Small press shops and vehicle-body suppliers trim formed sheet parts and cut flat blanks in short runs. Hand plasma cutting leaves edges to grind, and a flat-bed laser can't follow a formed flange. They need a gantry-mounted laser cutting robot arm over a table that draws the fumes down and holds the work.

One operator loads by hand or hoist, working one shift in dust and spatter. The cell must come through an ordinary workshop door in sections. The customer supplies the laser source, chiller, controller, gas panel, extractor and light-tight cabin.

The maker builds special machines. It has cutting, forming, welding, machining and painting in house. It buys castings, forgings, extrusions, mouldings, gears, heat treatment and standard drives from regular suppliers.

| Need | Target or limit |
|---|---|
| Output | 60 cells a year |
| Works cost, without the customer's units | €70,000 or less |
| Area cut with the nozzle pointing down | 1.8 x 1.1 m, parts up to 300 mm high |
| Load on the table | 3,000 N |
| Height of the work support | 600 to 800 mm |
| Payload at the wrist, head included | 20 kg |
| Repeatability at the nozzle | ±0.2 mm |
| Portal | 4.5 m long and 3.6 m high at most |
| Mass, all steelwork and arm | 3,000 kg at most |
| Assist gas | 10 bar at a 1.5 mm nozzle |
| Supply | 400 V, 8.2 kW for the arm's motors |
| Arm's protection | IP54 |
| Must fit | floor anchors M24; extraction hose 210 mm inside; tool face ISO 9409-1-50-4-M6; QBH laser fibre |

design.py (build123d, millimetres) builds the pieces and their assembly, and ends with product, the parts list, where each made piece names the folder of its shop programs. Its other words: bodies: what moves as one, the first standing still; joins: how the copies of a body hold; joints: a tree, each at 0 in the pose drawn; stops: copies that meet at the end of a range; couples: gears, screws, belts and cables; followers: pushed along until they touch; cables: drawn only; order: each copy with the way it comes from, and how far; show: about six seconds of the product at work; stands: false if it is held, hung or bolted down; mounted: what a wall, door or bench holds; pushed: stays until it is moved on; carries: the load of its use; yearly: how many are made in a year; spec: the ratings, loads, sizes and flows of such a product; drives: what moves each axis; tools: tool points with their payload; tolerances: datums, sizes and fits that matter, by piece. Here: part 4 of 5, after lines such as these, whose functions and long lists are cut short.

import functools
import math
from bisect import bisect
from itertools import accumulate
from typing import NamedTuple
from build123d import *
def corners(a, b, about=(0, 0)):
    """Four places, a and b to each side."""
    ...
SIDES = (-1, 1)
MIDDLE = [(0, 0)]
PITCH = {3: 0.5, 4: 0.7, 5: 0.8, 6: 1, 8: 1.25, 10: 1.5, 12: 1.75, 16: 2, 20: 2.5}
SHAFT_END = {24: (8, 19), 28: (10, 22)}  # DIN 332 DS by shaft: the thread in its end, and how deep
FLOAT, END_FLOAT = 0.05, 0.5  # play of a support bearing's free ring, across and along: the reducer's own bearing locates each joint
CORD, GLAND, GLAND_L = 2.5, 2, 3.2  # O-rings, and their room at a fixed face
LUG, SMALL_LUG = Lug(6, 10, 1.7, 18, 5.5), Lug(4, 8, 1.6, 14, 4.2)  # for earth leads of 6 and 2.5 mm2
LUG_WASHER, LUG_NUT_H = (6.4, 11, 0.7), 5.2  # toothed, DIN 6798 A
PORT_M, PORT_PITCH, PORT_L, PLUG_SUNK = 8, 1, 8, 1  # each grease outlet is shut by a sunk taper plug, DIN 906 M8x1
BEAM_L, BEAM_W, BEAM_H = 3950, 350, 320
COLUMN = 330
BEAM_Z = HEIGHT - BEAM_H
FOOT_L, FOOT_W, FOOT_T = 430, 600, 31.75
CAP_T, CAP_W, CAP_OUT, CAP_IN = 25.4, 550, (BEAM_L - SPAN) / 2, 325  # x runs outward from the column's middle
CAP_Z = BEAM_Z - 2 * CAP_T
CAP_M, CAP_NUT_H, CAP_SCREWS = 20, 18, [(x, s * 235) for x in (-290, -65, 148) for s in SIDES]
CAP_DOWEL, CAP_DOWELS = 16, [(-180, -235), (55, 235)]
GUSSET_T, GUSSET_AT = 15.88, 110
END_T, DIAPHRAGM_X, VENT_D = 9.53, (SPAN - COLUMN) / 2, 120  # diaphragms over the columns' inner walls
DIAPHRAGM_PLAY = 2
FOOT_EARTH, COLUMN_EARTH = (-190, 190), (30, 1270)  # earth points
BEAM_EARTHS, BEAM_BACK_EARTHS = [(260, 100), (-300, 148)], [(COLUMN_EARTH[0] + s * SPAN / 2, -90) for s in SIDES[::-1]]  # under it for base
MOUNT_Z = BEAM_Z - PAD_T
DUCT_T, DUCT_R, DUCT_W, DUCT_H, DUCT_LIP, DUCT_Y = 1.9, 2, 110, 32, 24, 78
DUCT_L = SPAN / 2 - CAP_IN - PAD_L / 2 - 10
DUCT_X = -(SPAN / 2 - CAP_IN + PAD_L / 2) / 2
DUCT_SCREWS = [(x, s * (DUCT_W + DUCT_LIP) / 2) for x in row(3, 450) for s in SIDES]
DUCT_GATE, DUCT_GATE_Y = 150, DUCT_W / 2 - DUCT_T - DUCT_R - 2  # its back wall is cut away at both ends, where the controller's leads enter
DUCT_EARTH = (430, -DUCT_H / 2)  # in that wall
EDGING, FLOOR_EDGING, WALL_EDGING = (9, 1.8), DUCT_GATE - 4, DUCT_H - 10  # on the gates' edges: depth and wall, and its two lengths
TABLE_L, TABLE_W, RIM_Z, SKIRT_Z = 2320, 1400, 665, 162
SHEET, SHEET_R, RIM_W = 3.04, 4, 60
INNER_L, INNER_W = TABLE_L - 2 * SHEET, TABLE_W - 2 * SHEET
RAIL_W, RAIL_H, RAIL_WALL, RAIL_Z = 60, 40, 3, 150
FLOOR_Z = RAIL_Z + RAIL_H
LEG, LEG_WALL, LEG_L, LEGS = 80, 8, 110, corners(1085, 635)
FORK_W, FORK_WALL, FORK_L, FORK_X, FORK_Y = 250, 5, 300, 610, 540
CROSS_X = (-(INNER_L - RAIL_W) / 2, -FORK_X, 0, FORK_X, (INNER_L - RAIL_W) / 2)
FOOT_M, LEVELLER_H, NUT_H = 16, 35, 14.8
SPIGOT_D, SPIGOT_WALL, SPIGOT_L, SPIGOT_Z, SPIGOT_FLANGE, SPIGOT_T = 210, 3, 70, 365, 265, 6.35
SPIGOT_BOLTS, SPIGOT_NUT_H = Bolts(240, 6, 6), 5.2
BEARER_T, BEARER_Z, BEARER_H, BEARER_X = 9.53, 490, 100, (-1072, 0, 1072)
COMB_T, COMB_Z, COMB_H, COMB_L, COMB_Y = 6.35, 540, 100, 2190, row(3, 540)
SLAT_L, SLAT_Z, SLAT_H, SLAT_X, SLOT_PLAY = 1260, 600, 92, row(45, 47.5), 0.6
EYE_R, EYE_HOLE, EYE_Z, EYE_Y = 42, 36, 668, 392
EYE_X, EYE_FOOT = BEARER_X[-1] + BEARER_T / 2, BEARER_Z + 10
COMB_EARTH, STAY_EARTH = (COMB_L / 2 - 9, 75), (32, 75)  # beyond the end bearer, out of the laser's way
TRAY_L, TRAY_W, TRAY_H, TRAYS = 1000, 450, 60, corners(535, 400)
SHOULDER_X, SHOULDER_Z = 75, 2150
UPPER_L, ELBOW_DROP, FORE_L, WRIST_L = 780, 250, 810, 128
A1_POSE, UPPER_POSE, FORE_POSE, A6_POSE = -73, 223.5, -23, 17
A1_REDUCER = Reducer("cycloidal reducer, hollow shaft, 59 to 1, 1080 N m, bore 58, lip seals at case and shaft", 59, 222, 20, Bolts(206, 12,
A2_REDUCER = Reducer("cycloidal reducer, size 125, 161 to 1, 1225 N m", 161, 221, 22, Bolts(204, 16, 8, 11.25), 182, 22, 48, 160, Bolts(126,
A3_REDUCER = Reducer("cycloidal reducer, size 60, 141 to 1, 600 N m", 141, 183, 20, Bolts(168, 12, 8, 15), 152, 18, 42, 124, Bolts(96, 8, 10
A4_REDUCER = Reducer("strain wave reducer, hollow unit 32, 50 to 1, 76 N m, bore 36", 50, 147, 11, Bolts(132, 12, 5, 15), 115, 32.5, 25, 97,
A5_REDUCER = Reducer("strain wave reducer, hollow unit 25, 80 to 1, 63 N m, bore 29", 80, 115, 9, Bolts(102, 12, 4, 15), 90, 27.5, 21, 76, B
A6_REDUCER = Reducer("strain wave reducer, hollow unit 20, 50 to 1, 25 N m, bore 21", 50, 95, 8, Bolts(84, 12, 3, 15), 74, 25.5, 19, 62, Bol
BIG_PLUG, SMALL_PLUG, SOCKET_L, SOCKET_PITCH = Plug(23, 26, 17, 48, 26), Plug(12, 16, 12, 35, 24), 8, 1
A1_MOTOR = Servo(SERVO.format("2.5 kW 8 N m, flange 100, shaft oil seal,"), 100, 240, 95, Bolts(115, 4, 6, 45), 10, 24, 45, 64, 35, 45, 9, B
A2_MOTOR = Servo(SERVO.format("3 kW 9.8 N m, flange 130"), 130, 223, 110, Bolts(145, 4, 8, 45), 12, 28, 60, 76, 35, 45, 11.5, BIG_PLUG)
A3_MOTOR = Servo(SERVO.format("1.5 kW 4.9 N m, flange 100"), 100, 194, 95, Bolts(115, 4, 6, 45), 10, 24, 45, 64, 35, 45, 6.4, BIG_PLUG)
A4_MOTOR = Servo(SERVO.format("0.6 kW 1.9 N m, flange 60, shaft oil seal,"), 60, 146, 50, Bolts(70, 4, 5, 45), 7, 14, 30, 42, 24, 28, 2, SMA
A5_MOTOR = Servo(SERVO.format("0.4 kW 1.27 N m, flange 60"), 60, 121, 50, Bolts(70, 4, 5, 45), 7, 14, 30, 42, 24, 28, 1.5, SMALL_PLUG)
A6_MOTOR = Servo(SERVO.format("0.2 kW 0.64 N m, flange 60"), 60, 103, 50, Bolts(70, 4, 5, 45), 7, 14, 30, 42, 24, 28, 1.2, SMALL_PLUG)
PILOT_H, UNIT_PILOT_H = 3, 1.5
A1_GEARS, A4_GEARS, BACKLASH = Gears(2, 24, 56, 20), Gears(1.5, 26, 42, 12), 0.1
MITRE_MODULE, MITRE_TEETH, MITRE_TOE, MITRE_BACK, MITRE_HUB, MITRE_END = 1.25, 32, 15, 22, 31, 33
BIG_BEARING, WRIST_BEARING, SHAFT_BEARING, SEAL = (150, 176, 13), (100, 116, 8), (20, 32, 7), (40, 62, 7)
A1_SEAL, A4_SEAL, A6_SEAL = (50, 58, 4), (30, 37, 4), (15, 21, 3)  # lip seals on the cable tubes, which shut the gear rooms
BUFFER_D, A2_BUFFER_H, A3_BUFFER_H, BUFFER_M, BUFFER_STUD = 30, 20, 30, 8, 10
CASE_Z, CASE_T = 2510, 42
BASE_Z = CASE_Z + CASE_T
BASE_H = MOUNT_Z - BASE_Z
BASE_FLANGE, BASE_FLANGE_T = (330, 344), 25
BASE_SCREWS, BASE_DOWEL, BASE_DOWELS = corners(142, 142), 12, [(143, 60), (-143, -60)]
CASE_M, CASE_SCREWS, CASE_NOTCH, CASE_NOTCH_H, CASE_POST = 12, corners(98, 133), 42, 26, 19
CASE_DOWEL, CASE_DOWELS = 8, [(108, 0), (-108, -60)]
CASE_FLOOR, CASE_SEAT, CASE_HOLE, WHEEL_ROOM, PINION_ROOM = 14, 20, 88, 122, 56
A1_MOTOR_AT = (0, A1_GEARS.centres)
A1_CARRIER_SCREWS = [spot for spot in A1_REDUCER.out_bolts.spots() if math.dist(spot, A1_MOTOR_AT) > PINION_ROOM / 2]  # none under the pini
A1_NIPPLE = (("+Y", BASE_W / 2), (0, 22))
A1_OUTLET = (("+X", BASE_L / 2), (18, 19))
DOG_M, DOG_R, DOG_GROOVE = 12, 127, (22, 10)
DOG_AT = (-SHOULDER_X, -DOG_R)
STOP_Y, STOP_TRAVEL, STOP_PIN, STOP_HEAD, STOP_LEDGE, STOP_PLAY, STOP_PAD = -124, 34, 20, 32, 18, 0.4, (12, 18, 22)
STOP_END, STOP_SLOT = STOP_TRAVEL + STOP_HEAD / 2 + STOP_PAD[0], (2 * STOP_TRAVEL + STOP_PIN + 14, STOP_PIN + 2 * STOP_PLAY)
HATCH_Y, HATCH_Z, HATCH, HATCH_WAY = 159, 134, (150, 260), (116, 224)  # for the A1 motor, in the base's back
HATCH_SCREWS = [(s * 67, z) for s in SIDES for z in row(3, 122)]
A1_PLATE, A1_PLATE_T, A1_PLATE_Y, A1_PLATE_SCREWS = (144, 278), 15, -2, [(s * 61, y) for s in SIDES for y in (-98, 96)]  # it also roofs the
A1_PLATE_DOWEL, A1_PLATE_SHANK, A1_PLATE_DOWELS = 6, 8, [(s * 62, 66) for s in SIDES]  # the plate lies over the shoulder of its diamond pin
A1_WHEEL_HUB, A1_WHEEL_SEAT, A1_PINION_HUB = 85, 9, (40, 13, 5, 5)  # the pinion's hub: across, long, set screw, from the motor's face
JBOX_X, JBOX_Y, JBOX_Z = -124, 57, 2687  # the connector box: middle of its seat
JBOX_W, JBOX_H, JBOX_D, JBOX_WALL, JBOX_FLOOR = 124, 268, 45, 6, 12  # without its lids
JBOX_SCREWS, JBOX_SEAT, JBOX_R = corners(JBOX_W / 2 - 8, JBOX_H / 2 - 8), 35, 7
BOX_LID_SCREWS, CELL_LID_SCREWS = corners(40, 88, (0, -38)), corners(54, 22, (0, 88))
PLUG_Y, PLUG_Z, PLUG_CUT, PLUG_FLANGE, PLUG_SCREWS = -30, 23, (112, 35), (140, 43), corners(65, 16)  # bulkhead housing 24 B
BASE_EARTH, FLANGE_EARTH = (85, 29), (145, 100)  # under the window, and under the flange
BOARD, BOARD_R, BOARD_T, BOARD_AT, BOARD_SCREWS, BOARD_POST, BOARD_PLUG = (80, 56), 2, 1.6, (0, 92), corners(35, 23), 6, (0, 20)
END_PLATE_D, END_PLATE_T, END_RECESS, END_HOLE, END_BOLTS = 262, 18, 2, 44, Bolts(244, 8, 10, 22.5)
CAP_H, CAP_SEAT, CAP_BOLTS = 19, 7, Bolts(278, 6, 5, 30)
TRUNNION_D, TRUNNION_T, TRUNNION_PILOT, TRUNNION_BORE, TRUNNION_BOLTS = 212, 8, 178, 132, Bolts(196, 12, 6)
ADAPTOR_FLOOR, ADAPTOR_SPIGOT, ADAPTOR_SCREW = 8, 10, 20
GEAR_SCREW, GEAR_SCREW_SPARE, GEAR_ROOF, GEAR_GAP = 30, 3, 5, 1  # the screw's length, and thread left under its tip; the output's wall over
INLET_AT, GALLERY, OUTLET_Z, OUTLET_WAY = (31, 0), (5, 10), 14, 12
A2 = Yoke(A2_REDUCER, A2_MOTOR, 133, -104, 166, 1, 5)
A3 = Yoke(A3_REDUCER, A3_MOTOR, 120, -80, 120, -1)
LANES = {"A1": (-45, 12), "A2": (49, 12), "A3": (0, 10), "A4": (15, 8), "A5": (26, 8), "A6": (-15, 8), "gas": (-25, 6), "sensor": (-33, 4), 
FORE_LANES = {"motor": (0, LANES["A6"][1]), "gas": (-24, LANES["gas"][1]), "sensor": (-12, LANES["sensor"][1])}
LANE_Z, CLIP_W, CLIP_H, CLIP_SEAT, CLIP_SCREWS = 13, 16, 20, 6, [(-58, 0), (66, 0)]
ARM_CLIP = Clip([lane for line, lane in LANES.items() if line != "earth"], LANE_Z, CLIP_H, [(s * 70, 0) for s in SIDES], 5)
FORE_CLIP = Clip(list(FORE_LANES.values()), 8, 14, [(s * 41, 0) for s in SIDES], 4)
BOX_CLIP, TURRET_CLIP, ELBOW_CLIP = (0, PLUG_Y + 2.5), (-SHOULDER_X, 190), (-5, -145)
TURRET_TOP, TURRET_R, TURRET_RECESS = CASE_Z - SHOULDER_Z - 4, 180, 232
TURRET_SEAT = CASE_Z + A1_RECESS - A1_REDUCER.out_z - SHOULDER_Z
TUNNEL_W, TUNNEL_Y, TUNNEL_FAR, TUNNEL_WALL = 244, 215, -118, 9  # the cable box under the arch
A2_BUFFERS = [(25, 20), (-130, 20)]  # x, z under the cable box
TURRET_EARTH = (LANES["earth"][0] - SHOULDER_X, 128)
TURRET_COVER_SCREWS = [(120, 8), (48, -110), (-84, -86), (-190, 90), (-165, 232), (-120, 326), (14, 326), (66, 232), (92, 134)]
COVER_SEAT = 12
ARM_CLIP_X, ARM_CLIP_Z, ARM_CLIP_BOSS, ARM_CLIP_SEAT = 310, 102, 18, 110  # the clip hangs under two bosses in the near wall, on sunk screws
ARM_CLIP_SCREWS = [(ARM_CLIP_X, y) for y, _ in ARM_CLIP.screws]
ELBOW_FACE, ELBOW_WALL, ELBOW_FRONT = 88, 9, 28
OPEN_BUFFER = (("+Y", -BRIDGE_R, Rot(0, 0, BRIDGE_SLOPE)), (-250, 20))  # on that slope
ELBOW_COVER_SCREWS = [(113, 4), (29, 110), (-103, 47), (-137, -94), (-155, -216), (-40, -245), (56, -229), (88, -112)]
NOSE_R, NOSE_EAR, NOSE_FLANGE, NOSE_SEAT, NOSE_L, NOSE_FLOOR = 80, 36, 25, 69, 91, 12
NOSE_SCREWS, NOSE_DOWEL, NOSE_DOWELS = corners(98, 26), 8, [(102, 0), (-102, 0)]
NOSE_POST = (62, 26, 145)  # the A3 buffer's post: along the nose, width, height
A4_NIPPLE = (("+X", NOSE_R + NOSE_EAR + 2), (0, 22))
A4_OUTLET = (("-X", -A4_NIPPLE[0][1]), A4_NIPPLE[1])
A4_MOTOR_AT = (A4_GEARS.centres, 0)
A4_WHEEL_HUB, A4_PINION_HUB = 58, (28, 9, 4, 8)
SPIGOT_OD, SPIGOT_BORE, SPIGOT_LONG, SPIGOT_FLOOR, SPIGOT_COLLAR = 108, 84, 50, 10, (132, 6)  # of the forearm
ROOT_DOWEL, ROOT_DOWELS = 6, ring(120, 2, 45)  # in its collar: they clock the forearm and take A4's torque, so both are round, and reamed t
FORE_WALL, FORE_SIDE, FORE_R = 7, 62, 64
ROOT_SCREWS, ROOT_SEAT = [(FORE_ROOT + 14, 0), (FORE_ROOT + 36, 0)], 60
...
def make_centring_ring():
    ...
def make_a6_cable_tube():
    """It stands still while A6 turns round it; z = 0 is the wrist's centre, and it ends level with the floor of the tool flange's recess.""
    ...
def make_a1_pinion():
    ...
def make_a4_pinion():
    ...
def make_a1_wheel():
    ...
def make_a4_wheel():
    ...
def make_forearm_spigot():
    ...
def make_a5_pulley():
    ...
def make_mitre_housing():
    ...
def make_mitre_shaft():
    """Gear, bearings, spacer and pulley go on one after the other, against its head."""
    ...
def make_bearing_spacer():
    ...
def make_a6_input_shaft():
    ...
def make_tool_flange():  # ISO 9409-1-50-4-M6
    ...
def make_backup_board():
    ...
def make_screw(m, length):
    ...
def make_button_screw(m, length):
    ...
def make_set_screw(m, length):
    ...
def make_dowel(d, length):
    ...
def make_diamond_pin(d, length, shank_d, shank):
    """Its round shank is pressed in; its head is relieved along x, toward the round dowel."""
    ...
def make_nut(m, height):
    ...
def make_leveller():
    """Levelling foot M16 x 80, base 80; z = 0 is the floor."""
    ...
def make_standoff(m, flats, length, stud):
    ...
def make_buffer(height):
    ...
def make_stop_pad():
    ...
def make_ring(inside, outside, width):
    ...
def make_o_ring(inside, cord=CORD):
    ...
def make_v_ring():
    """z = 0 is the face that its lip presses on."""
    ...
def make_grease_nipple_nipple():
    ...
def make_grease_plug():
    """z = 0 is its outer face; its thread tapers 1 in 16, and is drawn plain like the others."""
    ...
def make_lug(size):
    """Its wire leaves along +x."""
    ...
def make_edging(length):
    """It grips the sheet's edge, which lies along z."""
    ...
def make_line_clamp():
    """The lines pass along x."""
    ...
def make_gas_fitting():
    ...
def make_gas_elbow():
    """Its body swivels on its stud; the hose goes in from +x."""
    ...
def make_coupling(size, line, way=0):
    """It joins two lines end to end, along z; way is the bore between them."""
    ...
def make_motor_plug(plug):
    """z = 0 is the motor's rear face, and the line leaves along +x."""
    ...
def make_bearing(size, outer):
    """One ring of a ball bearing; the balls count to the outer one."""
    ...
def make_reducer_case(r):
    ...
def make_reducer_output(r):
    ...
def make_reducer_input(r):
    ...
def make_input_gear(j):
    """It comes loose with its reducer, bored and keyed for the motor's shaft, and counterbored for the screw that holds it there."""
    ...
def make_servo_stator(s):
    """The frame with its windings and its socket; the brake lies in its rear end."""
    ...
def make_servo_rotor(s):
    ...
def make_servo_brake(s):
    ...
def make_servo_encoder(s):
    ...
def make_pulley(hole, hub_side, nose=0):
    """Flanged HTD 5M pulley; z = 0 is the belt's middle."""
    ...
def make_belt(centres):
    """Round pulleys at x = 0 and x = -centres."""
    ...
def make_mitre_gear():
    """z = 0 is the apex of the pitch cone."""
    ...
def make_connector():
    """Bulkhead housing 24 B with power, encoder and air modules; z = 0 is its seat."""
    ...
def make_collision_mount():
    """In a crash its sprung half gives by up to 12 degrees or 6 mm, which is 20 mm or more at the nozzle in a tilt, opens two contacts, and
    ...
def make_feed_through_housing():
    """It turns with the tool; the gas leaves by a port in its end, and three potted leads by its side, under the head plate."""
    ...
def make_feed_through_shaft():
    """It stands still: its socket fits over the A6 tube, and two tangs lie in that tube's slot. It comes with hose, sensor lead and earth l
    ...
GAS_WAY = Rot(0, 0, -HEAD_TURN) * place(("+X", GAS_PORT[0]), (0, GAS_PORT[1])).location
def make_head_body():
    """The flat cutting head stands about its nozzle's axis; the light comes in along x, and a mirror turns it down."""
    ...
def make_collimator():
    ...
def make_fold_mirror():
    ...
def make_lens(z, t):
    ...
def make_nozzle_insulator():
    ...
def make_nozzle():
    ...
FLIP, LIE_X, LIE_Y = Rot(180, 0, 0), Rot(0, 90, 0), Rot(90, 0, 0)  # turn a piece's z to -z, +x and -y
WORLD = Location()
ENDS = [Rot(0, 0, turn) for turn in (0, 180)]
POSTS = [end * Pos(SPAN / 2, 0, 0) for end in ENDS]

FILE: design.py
CAPS = [post * Pos(0, 0, CAP_Z) for post in POSTS]
BEAM = Pos(0, 0, BEAM_Z + BEAM_H / 2)
COLUMNS = [Pos(post.position) * Pos(0, 0, (FOOT_T + CAP_Z) / 2) for post in POSTS]
DUCT = Pos(DUCT_X, DUCT_Y, BEAM_Z)
FLOOR_EDGES = [DUCT * Pos(s * (DUCT_L - DUCT_GATE) / 2, DUCT_GATE_Y, DUCT_T / 2 - DUCT_H) * Plane.YZ.location for s in SIDES]
WALL_EDGES = [DUCT * Pos(0, (DUCT_W - DUCT_T) / 2, -DUCT_H / 2) * end * Pos(DUCT_L / 2 - DUCT_GATE, 0, 0) for end in ENDS]
COMB_SEATS = [Pos(0, y + COMB_T / 2, COMB_Z) * LIE_Y for y in COMB_Y]
STAY_SEATS = [end * Pos(EYE_X + GUSSET_T, s * EYE_Y + END_T / 2, EYE_FOOT) * LIE_Y for end in ENDS for s in SIDES]
PORT_WALL = Rot(0, 0, -90) * Pos(0, -TABLE_L / 2, 0)
SPIGOT = PORT_WALL * Pos(0, 0, SPIGOT_Z) * LIE_Y
BASE, CASE = Pos(0, 0, BASE_Z), Pos(0, 0, CASE_Z)
JBOX = Plane((JBOX_X, JBOX_Y, JBOX_Z), x_dir=(0, -1, 0), z_dir=(-1, 0, 0)).location
PLUG = JBOX * place(("-X", -JBOX_W / 2), (PLUG_Y, PLUG_Z)).location
BOARD_SEAT = JBOX * Pos(*BOARD_AT, JBOX_FLOOR) * Rot(0, 0, 180)
BOX_HARNESS = JBOX * Pos(*BOX_CLIP, JBOX_FLOOR) * Rot(0, 0, -90)
LID_SEAT = JBOX * Pos(0, 0, JBOX_D)
HATCH_SEAT = BASE * place(("+Y", HATCH_Y), (0, HATCH_Z)).location
A1_STOP = CASE * Pos(0, STOP_Y, 0)
A1_UNIT = Pos(0, 0, SHOULDER_Z + TURRET_SEAT)
A1_CASE = A1_UNIT * Rot(0, 0, A1_POSE)
A1_WHEEL = A1_UNIT * Pos(0, 0, A1_REDUCER.in_z)
A1_SERVO = BASE * Pos(*A1_MOTOR_AT, A1_PLATE_T) * FLIP * Rot(0, 0, 90)
A1_ROTOR = A1_SERVO * Rot(0, 0, 180 / A1_GEARS.pinion)
TURRET = Rot(0, 0, A1_POSE) * Pos(SHOULDER_X, 0, SHOULDER_Z) * LIE_Y
UPPER = TURRET * Rot(0, 0, UPPER_POSE)
UPPER_END = UPPER * Pos(UPPER_L, 0, 0)
ARM_HARNESS = UPPER * Pos(ARM_CLIP_X, 0, ARM_CLIP_Z) * FLIP * Rot(0, 0, -90)
ELBOW = UPPER_END * Rot(0, 0, FORE_POSE - UPPER_POSE)
OPEN_STOP = ELBOW * place(*OPEN_BUFFER).location
NOSE = ELBOW * Pos(ELBOW_FACE, -ELBOW_DROP, 0) * LIE_X
A4_UNIT = NOSE * Pos(0, 0, NOSE_SEAT)
A4_WHEEL = A4_UNIT * Pos(0, 0, A4_REDUCER.in_z) * FLIP
A4_SERVO = NOSE * Pos(*A4_MOTOR_AT, 0) * Rot(0, 0, -90)
A4_ROTOR = NOSE * Pos(*A4_MOTOR_AT, 0) * Rot(0, 0, 180 / A4_GEARS.pinion)
A4_OUTPUT = A4_UNIT * Pos(0, 0, A4_REDUCER.out_z)
FORE = ELBOW * Pos(FORE_L, -ELBOW_DROP, 0)
FORE_SIDES = [FORE * turn * Pos(0, 0, FORE_SIDE) for turn in (WORLD, FLIP)]
A5_SERVO, A6_SERVO = FORE_SIDES[0] * Pos(-A5_CENTRES, 0, 0), FORE_SIDES[1] * Pos(-A6_CENTRES, 0, 0) * Rot(0, 0, 180)
FORE_HARNESS = [side * Pos(x, 0, 0) * Rot(0, 0, 90) for side, x in zip(FORE_SIDES, FORE_CLIP_X)]
COUPLINGS = {line: FORE_SIDES[0] * Pos(COUPLING_X, FORE_LANES[line][0], FORE_CLIP.lane_z) * LIE_X for line in ("gas", "sensor")}
A5_MOTOR_PULLEY, A6_MOTOR_PULLEY = A5_SERVO * Pos(0, 0, A5_BELT_Z - FORE_SIDE), A6_SERVO * Pos(0, 0, -A6_BELT_Z - FORE_SIDE)
A5_UNIT = FORE * Pos(0, 0, A5_SEAT) * FLIP
A5_PULLEY = FORE * Pos(0, 0, A5_SEAT - A5_REDUCER.in_z)
LINE_CLAMP = FORE_SIDES[0] * Pos(CLAMP_X, 0, 0)
GUARD = FORE_SIDES[0] * Rot(0, 0, -90)
A5_POSE = -90 - FORE_POSE
WRIST = FORE * Rot(0, 0, A5_POSE)
HOUSE = WRIST * Pos(0, 0, -WRIST_HALF) * FLIP
WRIST_SEAL = HOUSE * Pos(0, 0, HOUSE_SEAT - WRIST_BEARING[2] - END_FLOAT - WRIST_GLAND[1] + CORD / 2)
MITRE_PINION, MITRE_WHEEL = WRIST * FLIP, WRIST * LIE_X * Rot(0, 0, 180 / MITRE_TEETH)
MITRE_PULLEY = WRIST * Pos(0, 0, A6_BELT_Z) * FLIP
A6_UNIT = WRIST * Pos(A6_SEAT, 0, 0) * LIE_X
A6_INPUT, A6_OUTPUT = MITRE_WHEEL * Pos(0, 0, A6_SEAT), A6_UNIT * Rot(0, 0, A6_POSE)
FLANGE = A6_OUTPUT * Pos(0, 0, A6_REDUCER.out_z)
TOOL = FLANGE * Pos(0, 0, FLANGE_T)
HEAD_AXIS = TOOL * Pos(*NOZZLE_AT, 0)
HEAD_BODY = HEAD_AXIS * Rot(0, 0, HEAD_TURN)
HEAD_UNDER = MOUNT_T + HEAD_PLATE_T
GAS_OUT = TOOL * Pos(0, 0, UNION_END) * Rot(0, 0, GAS_ELBOW_TURN)

class Seats:
    """The places in a yoke joint: yoke is the link with the cheeks, drum the one between them."""

    def __init__(self, j, yoke, drum, clip, motor_turn):
        self.trunnion = yoke * Pos(0, 0, j.cheek - TRUNNION_T)
        self.bearing = yoke * Pos(0, 0, j.near - BIG_BEARING[2])
        self.lip = yoke * Pos(0, 0, j.near)
        self.adaptor = drum * Pos(0, 0, j.far) * FLIP
        self.seal = self.adaptor * Pos(0, 0, ADAPTOR_FLOOR - 0.5 - SEAL[2])
        self.o_ring = self.adaptor * Pos(0, 0, ADAPTOR_FLOOR + j.reducer.depth - GLAND_L + CORD / 2)
        self.servo = self.adaptor * Pos(0, 0, -ADAPTOR_SPIGOT) * Rot(0, 0, motor_turn)
        self.case = drum * Pos(0, 0, j.seat) * FLIP
        self.input = self.case * Rot(0, 0, motor_turn)
        self.output = yoke * Pos(0, 0, j.seat) * FLIP
        self.plate = yoke * Pos(0, 0, j.ledge) * FLIP
        self.inlet = self.plate * Pos(*INLET_AT, END_PLATE_T)
        self.outlet = self.adaptor * place(*outlet(j), PLUG_SUNK).location
        self.cap = yoke * Pos(0, 0, j.rim) * FLIP
        self.cover = yoke * Pos(0, 0, j.cheek)
        self.clip = self.cover * Pos(*clip)


S2, S3 = Seats(A2, TURRET, UPPER, TURRET_CLIP, -90), Seats(A3, ELBOW, UPPER_END, ELBOW_CLIP, 180)


def on(frame, face, spots):
    return [frame * place(face, s).location for s in spots]


CAP_NUTS = [p for cap in CAPS for p in on(cap, ("-Z", 0), CAP_SCREWS)]
NIPPLES = [CASE * place(*A1_NIPPLE).location, NOSE * place(*A4_NIPPLE).location, S2.inlet, S3.inlet]
GREASE_PLUGS = [S2.outlet, S3.outlet, *(link * place(*spot, PLUG_SUNK).location for link, spot in ((CASE, A1_OUTLET), (NOSE, A4_OUTLET), *((WRIST, p) for p in WRIST_PORTS)))]
MOTORS = dict(A1=A1_MOTOR, A2=A2_MOTOR, A3=A3_MOTOR, A4=A4_MOTOR, A5=A5_MOTOR, A6=A6_MOTOR)
SOCKETS = {axis: servo * Pos(*MOTORS[axis].socket) * FLIP * Rot(0, 0, turn)
           for axis, servo, turn in zip(MOTORS, (A1_SERVO, S2.servo, S3.servo, A4_SERVO, A5_SERVO, A6_SERVO), (0, -90, 0, -90, 0, 0))}


def earth_point(frame, face, spot, turn):
    """Where a ring terminal lies on a piece, and which way its lead leaves."""
    return frame * place(face, spot).location * Rot(0, 0, turn)


EARTH_POINTS = {  # each is masked from paint, and has a toothed washer and a screw of its own
    "box": earth_point(BASE, ("-X", JBOX_X), BASE_EARTH, -90),
    "base": earth_point(BASE, ("-Z", BASE_H - BASE_FLANGE_T), FLANGE_EARTH, 0),
    "beam at base": earth_point(BEAM, ("-Z", -BEAM_H / 2), BEAM_EARTHS[0], 180),
    "beam at duct": earth_point(BEAM, ("-Z", -BEAM_H / 2), BEAM_EARTHS[1], 180),
    "duct": earth_point(DUCT, ("+Y", DUCT_W / 2), DUCT_EARTH, 0),
    **{f"beam {k}": earth_point(BEAM, ("+Y", BEAM_W / 2), spot, 90) for k, spot in enumerate(BEAM_BACK_EARTHS)},
    **{f"column {k}": earth_point(column, ("+Y", COLUMN / 2), COLUMN_EARTH, -90) for k, column in enumerate(COLUMNS)},
    "foot": earth_point(POSTS[0], ("+Z", FOOT_T), FOOT_EARTH, 180),
    "leg": earth_point(Pos(*LEGS[0], RAIL_Z - LEG / 2) * LIE_Y, ("+X", LEG / 2), (0, 0), 180),
    "stay 0": earth_point(STAY_SEATS[0], ("+Z", END_T), STAY_EARTH, 90),
    "stay 1": earth_point(STAY_SEATS[1], ("-Z", 0), STAY_EARTH, -90),
    "comb 0": earth_point(COMB_SEATS[0], ("+Z", COMB_T), COMB_EARTH, 0),
    "comb 1": earth_point(COMB_SEATS[-1], ("-Z", 0), COMB_EARTH, 0),
    "turret": earth_point(S2.cover, ("+Z", 0), TURRET_EARTH, 90)}
EARTHS = {name: seat * Pos(0, 0, LUG_WASHER[2]) for name, seat in EARTH_POINTS.items()}
EARTH_NUT = EARTH_POINTS["duct"] * Pos(0, 0, -DUCT_T) * FLIP
HEAD_EARTHS = [FORE_SIDES[0] * Pos(*FORE_EARTH), TOOL * Pos(*HEAD_EARTH, HEAD_UNDER)]


def upright(z, turn, out, along, down=False):
    """A gusset on a column: its back on the face that looks to turn, out from the middle."""
    return Pos(0, 0, z) * Rot(0, 0, turn) * Pos(out, along + GUSSET_T / 2 * (-1 if down else 1), 0) * Rot(-90 if down else 90, 0, 0)


def motor_screws(frame, s):
    return on(frame, ("-Z", -s.flange), s.bolts.spots())


def flange_screws(frame, r):
    return on(frame, ("+Z", r.flange), r.bolts.spots())


class Set(NamedTuple):
    """Like screws, set screws or dowels: their body, size and places."""
    body: str
    m: int
    length: float
    places: list
    kind: str = "ISO4762"
    shank: tuple = ()  # of a diamond pin: across, and long


def diamond(on_body, d, length, shank, frame, face, spot, locator=(0, 0)):
    """A diamond pin sets the angle of a piece that a round dowel or a pilot has placed."""
    foot = place(face, spot)
    return Set(on_body, d, length, [frame * Plane(foot.origin, x_dir=Vector(spot) - Vector(locator), z_dir=foot.z_dir).location], "diamond", shank)


def pinned(name, on_body, d, shank, frame, spots):
    """A round dowel, and a diamond pin that stands on the floor of its hole and is as high as it is deep."""
    deep = shank[1]
    return {f"{name} dowel": Set(on_body, d, 20, on(frame, ("+Z", 1 - deep), spots[:1]), "ISO2338"),
            f"{name} diamond pin": diamond(on_body, d, 2 * deep, shank, frame, ("+Z", -deep), spots[1], spots[0])}


FASTENERS = {  # class 12.9 at all six reducers, the trunnions and the A1 stop, 8.8 elsewhere; all but the earth, lid and arm clip screws go in with medium threadlocker, which also seals the open threads
    "Beam screw": Set("frame", CAP_M, 80, [p for cap in CAPS for p in on(cap, ("+Z", 2 * CAP_T), CAP_SCREWS)]),
    "Beam dowel": Set("frame", CAP_DOWEL, 50, [p for cap in CAPS for p in on(cap, ("+Z", 0.4), CAP_DOWELS)], "ISO2338"),
    "Duct screw": Set("frame", 6, 12, on(DUCT, ("-Z", -DUCT_T), DUCT_SCREWS)),
    "Spigot screw": Set("frame", 6, 16, on(SPIGOT, ("+Z", SPIGOT_T), SPIGOT_BOLTS.spots())),
    "Base screw": Set("frame", 20, 50, on(BASE, ("-Z", BASE_H - BASE_FLANGE_T), BASE_SCREWS)),
    "Base dowel": Set("frame", BASE_DOWEL, 40, on(BASE, ("-Z", BASE_H + 22), BASE_DOWELS), "ISO2338"),
    "Gear case screw": Set("frame", CASE_M, 35, on(CASE, ("-Z", CASE_NOTCH_H), CASE_SCREWS)),
    **pinned("Gear case", "frame", CASE_DOWEL, (CASE_DOWEL, 12), BASE, CASE_DOWELS),
    **pinned("A1 plate", "frame", A1_PLATE_DOWEL, (A1_PLATE_SHANK, 10), BASE, A1_PLATE_DOWELS),
    "A1 carrier screw": Set("frame", 12, 35, on(CASE, ("+Z", CASE_SEAT), A1_CARRIER_SCREWS)),
    "A1 plate screw": Set("frame", 8, 30, on(BASE, ("+Z", A1_PLATE_T), A1_PLATE_SCREWS)),
    "A1 motor screw": Set("frame", 6, 20, motor_screws(A1_SERVO, A1_MOTOR)),
    "Hatch screw": Set("frame", 5, 12, on(HATCH_SEAT, ("+Z", SHEET), HATCH_SCREWS)),
    "Earth screw": Set("frame", LUG.m, 12, [lug * Pos(0, 0, LUG.t) for name, lug in EARTHS.items() if name != "turret"]),
    "Turret earth screw": Set("turret", LUG.m, 12, [EARTHS["turret"] * Pos(0, 0, LUG.t)]),
    "Forearm earth screw": Set("forearm", SMALL_LUG.m, 8, [HEAD_EARTHS[0] * Pos(0, 0, SMALL_LUG.t)]),
    "Head earth screw": Set("tool", SMALL_LUG.m, 8, [HEAD_EARTHS[1] * Pos(0, 0, SMALL_LUG.t)]),
    "Box clip screw": Set("frame", 5, 12, on(BOX_HARNESS, ("+Z", CLIP_SEAT), CLIP_SCREWS)),
    "Box screw": Set("frame", 5, 45, on(JBOX, ("+Z", JBOX_SEAT), JBOX_SCREWS)),
    "Lid screw": Set("frame", 4, 12, on(LID_SEAT, ("+Z", SHEET), BOX_LID_SCREWS + CELL_LID_SCREWS), "ISO7380"),
    "Connector screw": Set("frame", 4, 10, on(PLUG, ("+Z", 4), PLUG_SCREWS)),
    "Board screw": Set("frame", 3, 6, on(BOARD_SEAT, ("+Z", BOARD_POST + BOARD_T), BOARD_SCREWS)),
    "A1 wheel screw": Set("A1 input", 5, 16, on(A1_WHEEL, ("+Z", A1_WHEEL_SEAT), A1_REDUCER.in_bolts.spots())),
    "A1 set screw": Set("A1 rotor", A1_PINION_HUB[2], 5, on(A1_ROTOR, ("+X", A1_PINION_HUB[0] / 2), [(0, A1_PINION_HUB[3] + A1_PINION_HUB[1] / 2)]), "ISO4026"),
    "A1 reducer screw": Set("turret", 10, 35, flange_screws(A1_CASE, A1_REDUCER)),
    "A1 stop screw": Set("turret", DOG_M, 20, on(TURRET, ("+Y", TURRET_TOP), [DOG_AT])),
    "Turret cover screw": Set("turret", 6, 25, on(S2.cover, ("+Z", COVER_SEAT + 2), TURRET_COVER_SCREWS)),
    "Arm clip screw": Set("upper arm", ARM_CLIP.m, 25, on(UPPER, ("+Z", ARM_CLIP_SEAT), ARM_CLIP_SCREWS)),
    "Elbow cover screw": Set("elbow", 6, 25, on(S3.cover, ("+Z", COVER_SEAT + 2), ELBOW_COVER_SCREWS)),
    "Nose screw": Set("elbow", 10, 40, on(NOSE, ("+Z", NOSE_FLANGE), NOSE_SCREWS)),
    **pinned("Nose", "elbow", NOSE_DOWEL, (NOSE_DOWEL, 12), NOSE, NOSE_DOWELS),
    "A4 reducer screw": Set("elbow", 5, 25, flange_screws(A4_UNIT, A4_REDUCER)),
    "A4 motor screw": Set("elbow", 5, 16, motor_screws(A4_SERVO, A4_MOTOR)),
    "A4 wheel screw": Set("A4 input", 4, 16, on(A4_WHEEL, ("+Z", A4_GEARS.face), A4_REDUCER.in_bolts.spots())),
    "A4 set screw": Set("A4 rotor", A4_PINION_HUB[2], 5, on(A4_ROTOR, ("+X", A4_PINION_HUB[0] / 2), [(0, A4_PINION_HUB[3] + A4_PINION_HUB[1] / 2)]), "ISO4026"),
    "A4 output screw": Set("forearm", 5, 16, on(A4_OUTPUT, ("+Z", SPIGOT_FLOOR), A4_REDUCER.out_bolts.spots())),
    "Root screw": Set("forearm", 8, 16, [p for side, s in ROOT_SIDES for p in on(FORE, (side, s * ROOT_SEAT), ROOT_SCREWS)]),
    "Root dowel": Set("forearm", ROOT_DOWEL, 16, on(A4_OUTPUT, ("+Z", 0), ROOT_DOWELS), "ISO2338"),
    "Guard screw": Set("forearm", 4, 10, on(FORE_SIDES[0], ("+Z", GUARD_T), GUARD_SCREWS)),
    "Forearm clip screw": Set("forearm", FORE_CLIP.m, 16, [p for clip in FORE_HARNESS for p in on(clip, ("+Z", CLIP_SEAT), FORE_CLIP.screws)]),
    "Clamp screw": Set("forearm", 4, 10, on(LINE_CLAMP, ("+Z", 2 * CLAMP_T), [(0, CLAMP_SCREW)])),
    "A5 reducer screw": Set("forearm", 4, 16, on(A5_UNIT, ("-Z", 0), A5_REDUCER.bolts.spots())),
    "A5 motor screw": Set("forearm", 5, 12, motor_screws(A5_SERVO, A5_MOTOR)),
    "A6 motor screw": Set("forearm", 5, 12, motor_screws(A6_SERVO, A6_MOTOR)),
    "Motor plate screw": Set("forearm", 5, 16, [p for s in (A5_SERVO, A6_SERVO) for p in on(s, ("+Z", MOTOR_PLATE_T), PLATE_SCREWS)]),
    "Forearm cover screw": Set("forearm", 4, 16, [p for s in FORE_SIDES for p in on(s, ("+Z", FORE_COVER_SEAT), FORE_COVER_SCREWS)]),
    "A5 pulley screw": Set("A5 input", 3, 8, on(A5_PULLEY, ("+Z", PULLEY_WEB), A5_REDUCER.in_bolts.spots())),
    "A5 set screw": Set("A5 rotor", 4, 6, on(A5_MOTOR_PULLEY, ("+X", PULLEY_HUB[0] / 2), [(0, -HUB_Z)]), "ISO4026"),
    "A6 set screw": Set("A6 rotor", 4, 6, on(A6_MOTOR_PULLEY, ("+X", PULLEY_HUB[0] / 2), [(0, HUB_Z)]), "ISO4026"),
    "Mitre pulley set screw": Set("mitre shaft", 4, 5, on(MITRE_PULLEY, ("+X", PULLEY_HUB[0] / 2 - FLAT), [(0, -HUB_Z)]), "ISO4026"),
    "Mitre pinion set screw": Set("mitre shaft", 4, 5, on(MITRE_PINION, ("+X", PULLEY_HUB[0] / 2 - FLAT), [(0, MITRE_SCREW_Z)]), "ISO4026"),
    "Mitre wheel set screw": Set("A6 input", 4, 5, on(MITRE_WHEEL, ("+X", PULLEY_HUB[0] / 2 - FLAT), [(0, MITRE_SCREW_Z)]), "ISO4026"),
    "A6 shaft screw": Set("A6 input", 3, 10, on(A6_INPUT, ("-Z", A6_REDUCER.in_z - SHAFT_FLANGE[1]), A6_REDUCER.in_bolts.spots())),
    "A5 output screw": Set("wrist", 4, 12, on(WRIST, ("-Z", A5_SCREW_SEAT), A5_REDUCER.out_bolts.spots())),
    "Mitre housing screw": Set("wrist", 4, 25, on(HOUSE, ("+Z", HOUSE_T), HOUSE_BOLTS.spots())),
    "A6 reducer screw": Set("wrist", 3, 16, flange_screws(A6_UNIT, A6_REDUCER)),
    "Flange screw": Set("tool", 4, 12, on(FLANGE, ("+Z", FLANGE_SEAT), A6_REDUCER.out_bolts.spots())),
    "Flange diamond pin": diamond("tool", FLANGE_PIN[0], 14.5, (FLANGE_PIN[0], 7), TOOL, ("+Z", -7), FLANGE_PIN[1]),
    "Mount screw": Set("tool", 6, 16, on(TOOL, ("+Z", 7), FLANGE_BOLTS.spots())),
    "Head plate screw": Set("tool", 6, 20, on(TOOL, ("+Z", HEAD_UNDER), MOUNT_BOLTS.spots())),
    "Head plate diamond pin": diamond("tool", MOUNT_PIN[0], 15.5, (HEAD_PIN_SHANK, 10), TOOL, ("-Z", MOUNT_T + 10), MOUNT_PIN[1]),
    "Head screw": Set("tool", 6, 20, on(TOOL, ("+Z", HEAD_UNDER), HEAD_SCREWS)),
    "Shield screw": Set("tool", 5, 8, on(HEAD_AXIS, ("+Z", SHIELD_Z + SHIELD_T), SHIELD_BOLTS.spots()), "ISO7380"),
}
for axis, j, seats, yoke, (through, output) in (("A2", A2, S2, "turret", (70, 35)), ("A3", A3, S3, "elbow", (65, 30))):
    FASTENERS |= {
        f"{axis} trunnion screw": Set(yoke, TRUNNION_BOLTS.m, 20, on(seats.trunnion, ("+Z", TRUNNION_T), TRUNNION_BOLTS.spots())),
        f"{axis} motor screw": Set("upper arm", j.motor.bolts.m, ADAPTOR_SCREW, motor_screws(seats.servo, j.motor)),
        f"{axis} gear screw": Set(f"{axis} rotor", SHAFT_END[j.motor.shaft][0], GEAR_SCREW, on(seats.input, ("+Z", j.gear_seat), MIDDLE)),
        f"{axis} reducer screw": Set("upper arm", j.reducer.bolts.m, through, flange_screws(seats.case, j.reducer)),
        f"{axis} output screw": Set(yoke, j.reducer.out_bolts.m, output, on(seats.plate, ("+Z", END_PLATE_T), j.reducer.out_bolts.spots())),
        f"{axis} end plate screw": Set(yoke, END_BOLTS.m, 35, on(seats.plate, ("+Z", END_PLATE_T), END_BOLTS.spots())),
        f"{axis} clip screw": Set(yoke, 5, 16, on(seats.clip, ("+Z", CLIP_SEAT), CLIP_SCREWS)),
        f"{axis} cap screw": Set(yoke, CAP_BOLTS.m, 16, on(seats.cap, ("+Z", CAP_SEAT), CAP_BOLTS.spots()))}


def fasteners(name):
    group = FASTENERS[name]
    if group.shank:
        return at(group.places, make_diamond_pin(group.m, group.length, *group.shank))
    piece = {"ISO4762": make_screw, "ISO7380": make_button_screw, "ISO4026": make_set_screw, "ISO2338": make_dowel}[group.kind](group.m, group.length)
    return at(group.places, piece)


def at(places, piece):
    return [p * piece for p in places]


if __name__ == "__main__":
    assembly = Compound(children=[
        *at(POSTS, make_foot_plate()),  # Foot plate
        *at(COLUMNS, make_column()),  # Column
        *at([p * upright(FOOT_T, t, COLUMN / 2, s * GUSSET_AT) for p in POSTS for t in (90, 270) for s in SIDES], make_foot_gusset()),  # Foot gusset
        *at(CAPS, make_cap_plate()),  # Cap plate
        *at([p * upright(CAP_Z, t, COLUMN / 2, s * GUSSET_AT, True) for p in POSTS for t in (90, 270) for s in SIDES], make_cap_gusset()),  # Cap gusset
        *at([p * upright(CAP_Z, 180, COLUMN / 2, s * GUSSET_AT, True) for p in POSTS for s in SIDES], make_knee()),  # Knee
        BEAM * make_beam(),  # Beam-1
        *at([e * Pos(DIAPHRAGM_X, 0, BEAM_Z + (BEAM_H - DIAPHRAGM_PLAY) / 2) * LIE_X for e in ENDS], make_diaphragm()),  # Diaphragm
        *at([e * Pos(BEAM_L / 2 - END_T, 0, BEAM_Z + BEAM_H / 2) * LIE_X for e in ENDS], make_beam_end()),  # Beam end
        *at([c * Pos(0, 0, CAP_T) for c in CAPS], make_cap_plate()),  # Beam pad
        *at(CAP_NUTS, make_nut(CAP_M, CAP_NUT_H)),  # Beam nut
        *at([p * upright(BEAM_Z, t, BEAM_W / 2, 0) for p in POSTS for t in (90, 270)], make_beam_gusset()),  # Beam gusset
        Pos(0, 0, MOUNT_Z) * make_mounting_pad(),  # Mounting pad-1
        DUCT * make_cable_duct(),  # Cable duct-1
        *at(FLOOR_EDGES, make_edging(FLOOR_EDGING)),  # Floor edging
        *at(WALL_EDGES, make_edging(WALL_EDGING)),  # Wall edging
        *at([Pos(0, s * (INNER_W - RAIL_W) / 2, RAIL_Z + RAIL_H / 2) * LIE_X for s in SIDES], make_long_rail()),  # Long rail
        *at([Pos(x, 0, RAIL_Z + RAIL_H / 2) * LIE_Y for x in CROSS_X], make_cross_rail()),  # Cross rail
        *at([Pos(x, y, RAIL_Z - LEG / 2) * LIE_Y for x, y in LEGS], make_leg()),  # Leg
        *at([Pos(x, y, RAIL_Z - LEG / 2) * LIE_Y for x, y in corners(FORK_X, FORK_Y)], make_fork_pocket()),  # Fork pocket
        Pos(0, 0, RAIL_Z - LEG / 2) * LIE_Y * make_skid(),  # Skid-1
        *at([Pos(s * INNER_L / 4, 0, FLOOR_Z) for s in SIDES], make_floor_sheet()),  # Floor sheet
        *at([e * Pos(0, -TABLE_W / 2, 0) for e in ENDS], make_side_wall()),  # Side wall
        PORT_WALL * make_port_wall(),  # Port wall-1
        ENDS[1] * PORT_WALL * make_end_wall(),  # End wall-1
        Pos(0, 0, FLOOR_Z + SHEET) * make_flue(),  # Flue-1
        *at([Pos(x - BEARER_T / 2, 0, BEARER_Z) * Plane.YZ.location for x in BEARER_X], make_bearer()),  # Bearer
        *at([e * Pos(EYE_X, s * EYE_Y, EYE_Z) * Plane.YZ.location for e in ENDS for s in SIDES], make_lifting_eye()),  # Lifting eye

        *at(STAY_SEATS, make_eye_stay()),  # Eye stay
        *at([Pos(x, y, FLOOR_Z + SHEET) for x, y in TRAYS], make_slag_tray()),  # Slag tray
        *at(COMB_SEATS, make_comb()),  # Comb
        *at([Pos(x - SHEET / 2, 0, SLAT_Z) * Plane.YZ.location for x in SLAT_X], make_slat()),  # Slat
        *at(on(SPIGOT, ("-Z", -SHEET), SPIGOT_BOLTS.spots()), make_nut(SPIGOT_BOLTS.m, SPIGOT_NUT_H)),  # Spigot nut
        SPIGOT * make_spigot_flange(),  # Spigot flange-1
        SPIGOT * Pos(0, 0, SPIGOT_T) * make_spigot(),  # Spigot-1
        *at([Pos(x, y, 0) for x, y in LEGS], make_leveller()),  # Levelling foot
        *at([Pos(x, y, RAIL_Z - LEG - NUT_H) for x, y in LEGS], make_nut(FOOT_M, NUT_H)),  # Lock nut
        BASE * make_base(),  # Base-1
        HATCH_SEAT * make_base_hatch(),  # Base hatch-1
        CASE * make_gear_case(),  # Gear case-1
        A1_STOP * Pos(-STOP_TRAVEL, 0, 0) * make_a1_stop_pin(),  # A1 stop pin-1
        *at([A1_STOP * e * Pos(STOP_END, 0, STOP_LEDGE) for e in ENDS], make_stop_pad()),  # A1 stop pad
        *at(NIPPLES, make_grease_nipple_nipple()),  # Grease nipple
        *at(GREASE_PLUGS, make_grease_plug()),  # Grease plug
        *at(EARTH_POINTS.values(), make_ring(*LUG_WASHER)),  # Earth washer
        *at(EARTHS.values(), make_lug(LUG)),  # Earth terminal
        EARTH_NUT * make_nut(LUG.m, LUG_NUT_H),  # Earth nut-1
        *at(HEAD_EARTHS, make_lug(SMALL_LUG)),  # Head earth terminal
        BASE * make_a1_motor_plate(),  # A1 motor plate-1
        BASE * Pos(0, 0, A1_PLATE_T) * make_a1_cable_tube(),  # A1 cable tube-1
        JBOX * make_connector_box(),  # Connector box-1
        LID_SEAT * make_box_lid(),  # Box lid-1
        LID_SEAT * make_battery_lid(),  # Battery lid-1
        PLUG * make_connector(),  # Connector-1
        *at(on(BOARD_SEAT, ("+Z", 0), BOARD_SCREWS), make_standoff(3, 5.5, BOARD_POST, 4)),  # Board post
        BOARD_SEAT * Pos(0, 0, BOARD_POST) * make_backup_board(),  # Backup board-1
        A1_ROTOR * Pos(0, 0, A1_PINION_HUB[3]) * make_a1_pinion(),  # A1 pinion-1
        A1_WHEEL * make_a1_wheel(),  # A1 wheel-1
        A1_WHEEL * Pos(0, 0, A1_WHEEL_SEAT - A1_SEAL[2]) * make_ring(*A1_SEAL),  # A1 seal-1
        TURRET * make_turret(),  # Turret-1
        S2.cover * make_turret_cover(),  # Turret cover-1
        *at(on(TURRET, ("-Y", TUNNEL_Y), A2_BUFFERS), make_buffer(A2_BUFFER_H)),  # A2 buffer
        NOSE * place(("+Y", NOSE_POST[2]), (0, NOSE_POST[0])).location * make_buffer(A3_BUFFER_H),  # A3 buffer-1
        OPEN_STOP * make_buffer(A2_BUFFER_H),  # A3 open buffer-1
        UPPER * make_upper_arm(),  # Upper arm-1
        *at([S2.trunnion, S3.trunnion], make_trunnion()),  # Trunnion
        *at([S2.bearing, S3.bearing], make_bearing(BIG_BEARING, False)),  # Cheek bearing inner ring
        *at([S2.bearing, S3.bearing], make_bearing(BIG_BEARING, True)),  # Cheek bearing outer ring
        *at([S2.seal, S3.seal], make_ring(*SEAL)),  # Input seal
        *at([S2.lip, S3.lip], make_v_ring()),  # Cheek seal
        S2.o_ring * make_o_ring(A2_REDUCER.body),  # A2 O-ring-1
        S3.o_ring * make_o_ring(A3_REDUCER.body),  # A3 O-ring-1
        *at([S2.cap, S3.cap], make_joint_cap()),  # Joint cap
        *at([S2.clip, S3.clip, BOX_HARNESS], make_cable_clip()),  # Cable clip
        ARM_HARNESS * make_arm_clip(),  # Arm clip-1
        *at(FORE_HARNESS, make_forearm_clip()),  # Forearm clip
        *at([SOCKETS[axis] for axis in ("A1", "A2", "A3")], make_motor_plug(BIG_PLUG)),  # Arm motor plug
        *at([SOCKETS[axis] for axis in ("A4", "A5", "A6")], make_motor_plug(SMALL_PLUG)),  # Wrist motor plug
        S2.adaptor * make_a2_adaptor(),  # A2 adaptor-1
        S3.adaptor * make_a3_adaptor(),  # A3 adaptor-1
        S2.plate * make_a2_end_plate(),  # A2 end plate-1
        S3.plate * make_a3_end_plate(),  # A3 end plate-1
        ELBOW * make_elbow(),  # Elbow-1
        S3.cover * make_elbow_cover(),  # Elbow cover-1
        NOSE * make_nose(),  # Nose-1
        NOSE * FLIP * make_a4_cable_tube(),  # A4 cable tube-1
        A4_ROTOR * Pos(0, 0, A4_PINION_HUB[3]) * make_a4_pinion(),  # A4 pinion-1
        A4_WHEEL * make_a4_wheel(),  # A4 wheel-1
        A4_WHEEL * Pos(0, 0, A4_GEARS.face - A4_SEAL[2]) * make_ring(*A4_SEAL),  # A4 seal-1
        A4_OUTPUT * make_forearm_spigot(),  # Forearm spigot-1
        FORE * make_forearm(),  # Forearm-1
        *at(FORE_SIDES, make_forearm_cover()),  # Forearm cover
        *at([A5_SERVO, A6_SERVO], make_wrist_motor_plate()),  # Wrist motor plate
        A5_MOTOR_PULLEY * make_pulley(A5_MOTOR.shaft, -1),  # A5 motor pulley-1
        A6_MOTOR_PULLEY * make_pulley(A6_MOTOR.shaft, 1),  # A6 motor pulley-1
        A5_PULLEY * make_a5_pulley(),  # A5 pulley-1
        MITRE_PULLEY * make_pulley(SHAFT_BEARING[0], -1, 2),  # Mitre pulley-1
        FORE * Pos(0, 0, A5_BELT_Z) * make_belt(A5_CENTRES),  # A5 belt-1
        FORE * Pos(0, 0, A6_BELT_Z) * make_belt(A6_CENTRES),  # A6 belt-1
        WRIST * make_wrist(),  # Wrist-1
        WRIST * Pos(0, 0, A5_TUBE_SEAT) * make_a5_cable_tube(),  # A5 cable tube-1
        WRIST * Pos(0, 0, A5_TUBE_SEAT + A5_TUBE_COLLAR / 2) * make_o_ring(*A5_O_RING),  # A5 O-ring-1
        WRIST * Pos(0, 0, A5_TUBE_SEAT + A5_TUBE_COLLAR) * make_centring_ring(),  # Centring ring-1
        LINE_CLAMP * make_line_clamp(),  # Line clamp-1
        GUARD * make_line_guard(),  # Line guard-1
        COUPLINGS["gas"] * make_coupling(GAS_UNION, LANES["gas"][1], GAS_BORE),  # Gas union-1
        COUPLINGS["sensor"] * make_coupling(SENSOR_COUPLING, LANES["sensor"][1]),  # Sensor coupling-1
        WRIST_SEAL * make_o_ring(WRIST_BEARING[0]),  # Wrist O-ring-1
        HOUSE * make_mitre_housing(),  # Mitre housing-1
        HOUSE * Pos(0, 0, HOUSE_SEAT - WRIST_BEARING[2]) * make_bearing(WRIST_BEARING, False),  # Wrist bearing inner ring-1
        HOUSE * Pos(0, 0, HOUSE_SEAT - WRIST_BEARING[2]) * make_bearing(WRIST_BEARING, True),  # Wrist bearing outer ring-1
        *at([MITRE_PINION * Pos(0, 0, MITRE_END), HOUSE * Pos(0, 0, HOUSE_L - SHAFT_BEARING[2])], make_bearing(SHAFT_BEARING, False)),  # Shaft bearing inner ring
        *at([MITRE_PINION * Pos(0, 0, MITRE_END), HOUSE * Pos(0, 0, HOUSE_L - SHAFT_BEARING[2])], make_bearing(SHAFT_BEARING, True)),  # Shaft bearing outer ring
        MITRE_PINION * make_mitre_shaft(),  # Mitre shaft-1
        MITRE_PINION * Pos(0, 0, SPACER_Z) * make_bearing_spacer(),  # Bearing spacer-1
        *at([MITRE_PINION, MITRE_WHEEL], make_mitre_gear()),  # Mitre gear
        MITRE_WHEEL * make_a6_input_shaft(),  # A6 input shaft-1
        FLANGE * make_tool_flange(),  # Tool flange-1
        FLANGE * Pos(0, 0, UNIT_PILOT_H) * make_ring(*A6_SEAL),  # A6 seal-1
        WRIST * LIE_X * make_a6_cable_tube(),  # A6 cable tube-1
        TOOL * make_collision_mount(),  # Collision mount-1
        TOOL * make_feed_through_housing(),  # Feed-through housing-1
        TOOL * Rot(0, 0, -A6_POSE) * make_feed_through_shaft(),  # Feed-through shaft-1
        GAS_OUT * make_gas_elbow(),  # Gas elbow-1
        TOOL * Pos(0, 0, MOUNT_T) * make_head_plate(),  # Head plate-1
        HEAD_BODY * make_head_body(),  # Head body-1
        HEAD_BODY * make_collimator(),  # Collimator-1
        HEAD_BODY * GAS_WAY * make_gas_fitting(),  # Gas fitting-1
        HEAD_BODY * make_fold_mirror(),  # Fold mirror-1
        HEAD_AXIS * make_lens(MOUNT_T, 6),  # Focus lens-1
        HEAD_AXIS * make_lens(*COVER_GLASS),  # Cover glass-1
        HEAD_AXIS * make_nozzle_insulator(),  # Nozzle insulator-1
        HEAD_AXIS * make_nozzle(),  # Nozzle-1
        *at(on(HEAD_AXIS, ("+Z", HEAD_UNDER), SHIELD_BOLTS.spots()), make_standoff(SHIELD_BOLTS.m, 8, SHIELD_POST, 8)),  # Shield post
        HEAD_AXIS * Pos(0, 0, SHIELD_Z) * FLIP * make_spatter_shield(),  # Spatter shield-1
        A1_CASE * make_reducer_case(A1_REDUCER),  # A1 reducer case-1
        A1_UNIT * make_reducer_output(A1_REDUCER),  # A1 reducer output-1
        A1_UNIT * make_reducer_input(A1_REDUCER),  # A1 reducer input-1
        A1_SERVO * make_servo_stator(A1_MOTOR),  # A1 motor stator-1
        A1_ROTOR * make_servo_rotor(A1_MOTOR),  # A1 motor rotor-1
        A1_SERVO * make_servo_brake(A1_MOTOR),  # A1 motor brake-1
        A1_SERVO * make_servo_encoder(A1_MOTOR),  # A1 motor encoder-1
        S2.case * make_reducer_case(A2_REDUCER),  # A2 reducer case-1
        S2.output * make_reducer_output(A2_REDUCER),  # A2 reducer output-1
        S2.input * make_input_gear(A2),  # A2 reducer input-1
        S2.servo * make_servo_stator(A2_MOTOR),  # A2 motor stator-1
        S2.servo * make_servo_rotor(A2_MOTOR),  # A2 motor rotor-1
        S2.servo * make_servo_brake(A2_MOTOR),  # A2 motor brake-1
        S2.servo * make_servo_encoder(A2_MOTOR),  # A2 motor encoder-1
        S3.case * make_reducer_case(A3_REDUCER),  # A3 reducer case-1
        S3.output * make_reducer_output(A3_REDUCER),  # A3 reducer output-1
        S3.input * make_input_gear(A3),  # A3 reducer input-1
        S3.servo * make_servo_stator(A3_MOTOR),  # A3 motor stator-1
        S3.servo * make_servo_rotor(A3_MOTOR),  # A3 motor rotor-1
        S3.servo * make_servo_brake(A3_MOTOR),  # A3 motor brake-1
        S3.servo * make_servo_encoder(A3_MOTOR),  # A3 motor encoder-1
        A4_UNIT * make_reducer_case(A4_REDUCER),  # A4 reducer case-1
        A4_UNIT * make_reducer_output(A4_REDUCER),  # A4 reducer output-1
        A4_UNIT * make_reducer_input(A4_REDUCER),  # A4 reducer input-1
        A4_SERVO * make_servo_stator(A4_MOTOR),  # A4 motor stator-1
        A4_ROTOR * make_servo_rotor(A4_MOTOR),  # A4 motor rotor-1
        A4_SERVO * make_servo_brake(A4_MOTOR),  # A4 motor brake-1
        A4_SERVO * make_servo_encoder(A4_MOTOR),  # A4 motor encoder-1
        A5_UNIT * make_reducer_case(A5_REDUCER),  # A5 reducer case-1
        A5_UNIT * Rot(0, 0, -A5_POSE) * make_reducer_output(A5_REDUCER),  # A5 reducer output-1
        A5_UNIT * make_reducer_input(A5_REDUCER),  # A5 reducer input-1
        A5_SERVO * make_servo_stator(A5_MOTOR),  # A5 motor stator-1
        A5_SERVO * make_servo_rotor(A5_MOTOR),  # A5 motor rotor-1
        A5_SERVO * make_servo_brake(A5_MOTOR),  # A5 motor brake-1
        A5_SERVO * make_servo_encoder(A5_MOTOR),  # A5 motor encoder-1
        A6_UNIT * make_reducer_case(A6_REDUCER),  # A6 reducer case-1
        A6_OUTPUT * make_reducer_output(A6_REDUCER),  # A6 reducer output-1
        A6_INPUT * make_reducer_input(A6_REDUCER),  # A6 reducer input-1
        A6_SERVO * make_servo_stator(A6_MOTOR),  # A6 motor stator-1
        A6_SERVO * make_servo_rotor(A6_MOTOR),  # A6 motor rotor-1
        A6_SERVO * make_servo_brake(A6_MOTOR),  # A6 motor brake-1
        A6_SERVO * make_servo_encoder(A6_MOTOR),  # A6 motor encoder-1
        *fasteners("Beam screw"),  # Beam screw
        *fasteners("Beam dowel"),  # Beam dowel
        *fasteners("Duct screw"),  # Duct screw
        *fasteners("Spigot screw"),  # Spigot screw
        *fasteners("Base screw"),  # Base screw
        *fasteners("Base dowel"),  # Base dowel
        *fasteners("Gear case screw"),  # Gear case screw
        *fasteners("Gear case dowel"),  # Gear case dowel
        *fasteners("Gear case diamond pin"),  # Gear case diamond pin
        *fasteners("A1 plate dowel"),  # A1 plate dowel
        *fasteners("A1 plate diamond pin"),  # A1 plate diamond pin
        *fasteners("A1 carrier screw"),  # A1 carrier screw
        *fasteners("A1 plate screw"),  # A1 plate screw
        *fasteners("A1 motor screw"),  # A1 motor screw
        *fasteners("Hatch screw"),  # Hatch screw
        *fasteners("Earth screw"),  # Earth screw
        *fasteners("Turret earth screw"),  # Turret earth screw
        *fasteners("Forearm earth screw"),  # Forearm earth screw
        *fasteners("Head earth screw"),  # Head earth screw
        *fasteners("Box clip screw"),  # Box clip screw
        *fasteners("Box screw"),  # Box screw
        *fasteners("Lid screw"),  # Lid screw
        *fasteners("Connector screw"),  # Connector screw
        *fasteners("Board screw"),  # Board screw
        *fasteners("A1 wheel screw"),  # A1 wheel screw
        *fasteners("A1 set screw"),  # A1 set screw
        *fasteners("A1 reducer screw"),  # A1 reducer screw
        *fasteners("A1 stop screw"),  # A1 stop screw
        *fasteners("Turret cover screw"),  # Turret cover screw
        *fasteners("Arm clip screw"),  # Arm clip screw
        *fasteners("Elbow cover screw"),  # Elbow cover screw
        *fasteners("Nose screw"),  # Nose screw
        *fasteners("Nose dowel"),  # Nose dowel
        *fasteners("Nose diamond pin"),  # Nose diamond pin
        *fasteners("A4 reducer screw"),  # A4 reducer screw
        *fasteners("A4 motor screw"),  # A4 motor screw
        *fasteners("A4 wheel screw"),  # A4 wheel screw
        *fasteners("A4 set screw"),  # A4 set screw
        *fasteners("A4 output screw"),  # A4 output screw
        *fasteners("Root screw"),  # Root screw
        *fasteners("Root dowel"),  # Root dowel
        *fasteners("Guard screw"),  # Guard screw
        *fasteners("Forearm clip screw"),  # Forearm clip screw
        *fasteners("Clamp screw"),  # Clamp screw
        *fasteners("A5 reducer screw"),  # A5 reducer screw
        *fasteners("A5 motor screw"),  # A5 motor screw
        *fasteners("A6 motor screw"),  # A6 motor screw
        *fasteners("Motor plate screw"),  # Motor plate screw
        *fasteners("Forearm cover screw"),  # Forearm cover screw
        *fasteners("A5 pulley screw"),  # A5 pulley screw
        *fasteners("A5 set screw"),  # A5 set screw
        *fasteners("A6 set screw"),  # A6 set screw
        *fasteners("Mitre pulley set screw"),  # Mitre pulley set screw
        *fasteners("Mitre pinion set screw"),  # Mitre pinion set screw
        *fasteners("Mitre wheel set screw"),  # Mitre wheel set screw
        *fasteners("A6 shaft screw"),  # A6 shaft screw
        *fasteners("A5 output screw"),  # A5 output screw
        *fasteners("Mitre housing screw"),  # Mitre housing screw
        *fasteners("A6 reducer screw"),  # A6 reducer screw
        *fasteners("Flange screw"),  # Flange screw
        *fasteners("Flange diamond pin"),  # Flange diamond pin
        *fasteners("Mount screw"),  # Mount screw
        *fasteners("Head plate screw"),  # Head plate screw
        *fasteners("Head plate diamond pin"),  # Head plate diamond pin
        *fasteners("Head screw"),  # Head screw
        *fasteners("Shield screw"),  # Shield screw
        *fasteners("A2 trunnion screw"),  # A2 trunnion screw
        *fasteners("A2 motor screw"),  # A2 motor screw
        *fasteners("A2 gear screw"),  # A2 gear screw
        *fasteners("A2 reducer screw"),  # A2 reducer screw
        *fasteners("A2 output screw"),  # A2 output screw
        *fasteners("A2 end plate screw"),  # A2 end plate screw
        *fasteners("A2 clip screw"),  # A2 clip screw
        *fasteners("A2 cap screw"),  # A2 cap screw
        *fasteners("A3 trunnion screw"),  # A3 trunnion screw
        *fasteners("A3 motor screw"),  # A3 motor screw
        *fasteners("A3 gear screw"),  # A3 gear screw
        *fasteners("A3 reducer screw"),  # A3 reducer screw
        *fasteners("A3 output screw"),  # A3 output screw
        *fasteners("A3 end plate screw"),  # A3 end plate screw
        *fasteners("A3 clip screw"),  # A3 clip screw
        *fasteners("A3 cap screw"),  # A3 cap screw
    ])


# ================================================================ the product
def one(*names):
    return [f"{name}-1" for name in names]


def each(name, count=None, first=1):
    return [f"{name}-{k}" for k in range(first, first + (count or len(FASTENERS[name].places)))]


def point(frame, x=0, y=0, z=0):
    return [round(v, 4) for v in (frame * Pos(x, y, z)).position]


def way(frame, x=0, y=0, z=1):
    return [round(v, 8) for v in (frame * Pos(x, y, z)).position - frame.position]


def made(material, finish, *names):
    return {name: {"folder": name.lower().replace(" ", "_"), "material": material, "finish": finish} for name in names}


def bought(name, material, finish, grams, **more):
    return {"bought": name, "material": material, "finish": finish, "grams": grams, **more}


def threads(m, spots, z0, z1, male=False, pitch=None):
    return [{"male": male, "d": m, "pitch": pitch or PITCH[m], "from": [x, y, z0], "to": [x, y, z1]} for x, y in spots]


def hub_thread(z, hole):
    return [{"male": False, "d": 4, "pitch": PITCH[4], "from": [PULLEY_HUB[0] / 2, 0, z], "to": [hole / 2, 0, z]}]


def shaft_thread(s):
    m, deep = SHAFT_END[s.shaft]
    return threads(m, MIDDLE, s.shaft_l, s.shaft_l - deep)


def gas_thread(male, seat=WORLD):
    return [{"male": male, "d": GAS_THREAD, "pitch": GAS_PITCH, "from": point(seat), "to": point(seat, z=-GAS_STUD if male else -GAS_TAP)}]


def union_thread(male):
    return [{"male": male, "d": UNION_M, "pitch": UNION_PITCH, "from": [0, 0, UNION_SEAT], "to": [0, 0, -MOUNT_SPIGOT]}]


YELLOW, DARK = "#f7c200 paint", "#38342f paint"
REDUCERS = dict(A1=A1_REDUCER, A2=A2_REDUCER, A3=A3_REDUCER, A4=A4_REDUCER, A5=A5_REDUCER, A6=A6_REDUCER)
CUTTING_HEAD = "flat fibre laser cutting head 2 kW, QBH socket, capacitive height sensor, gas port G1/8, 2.5 MPa"
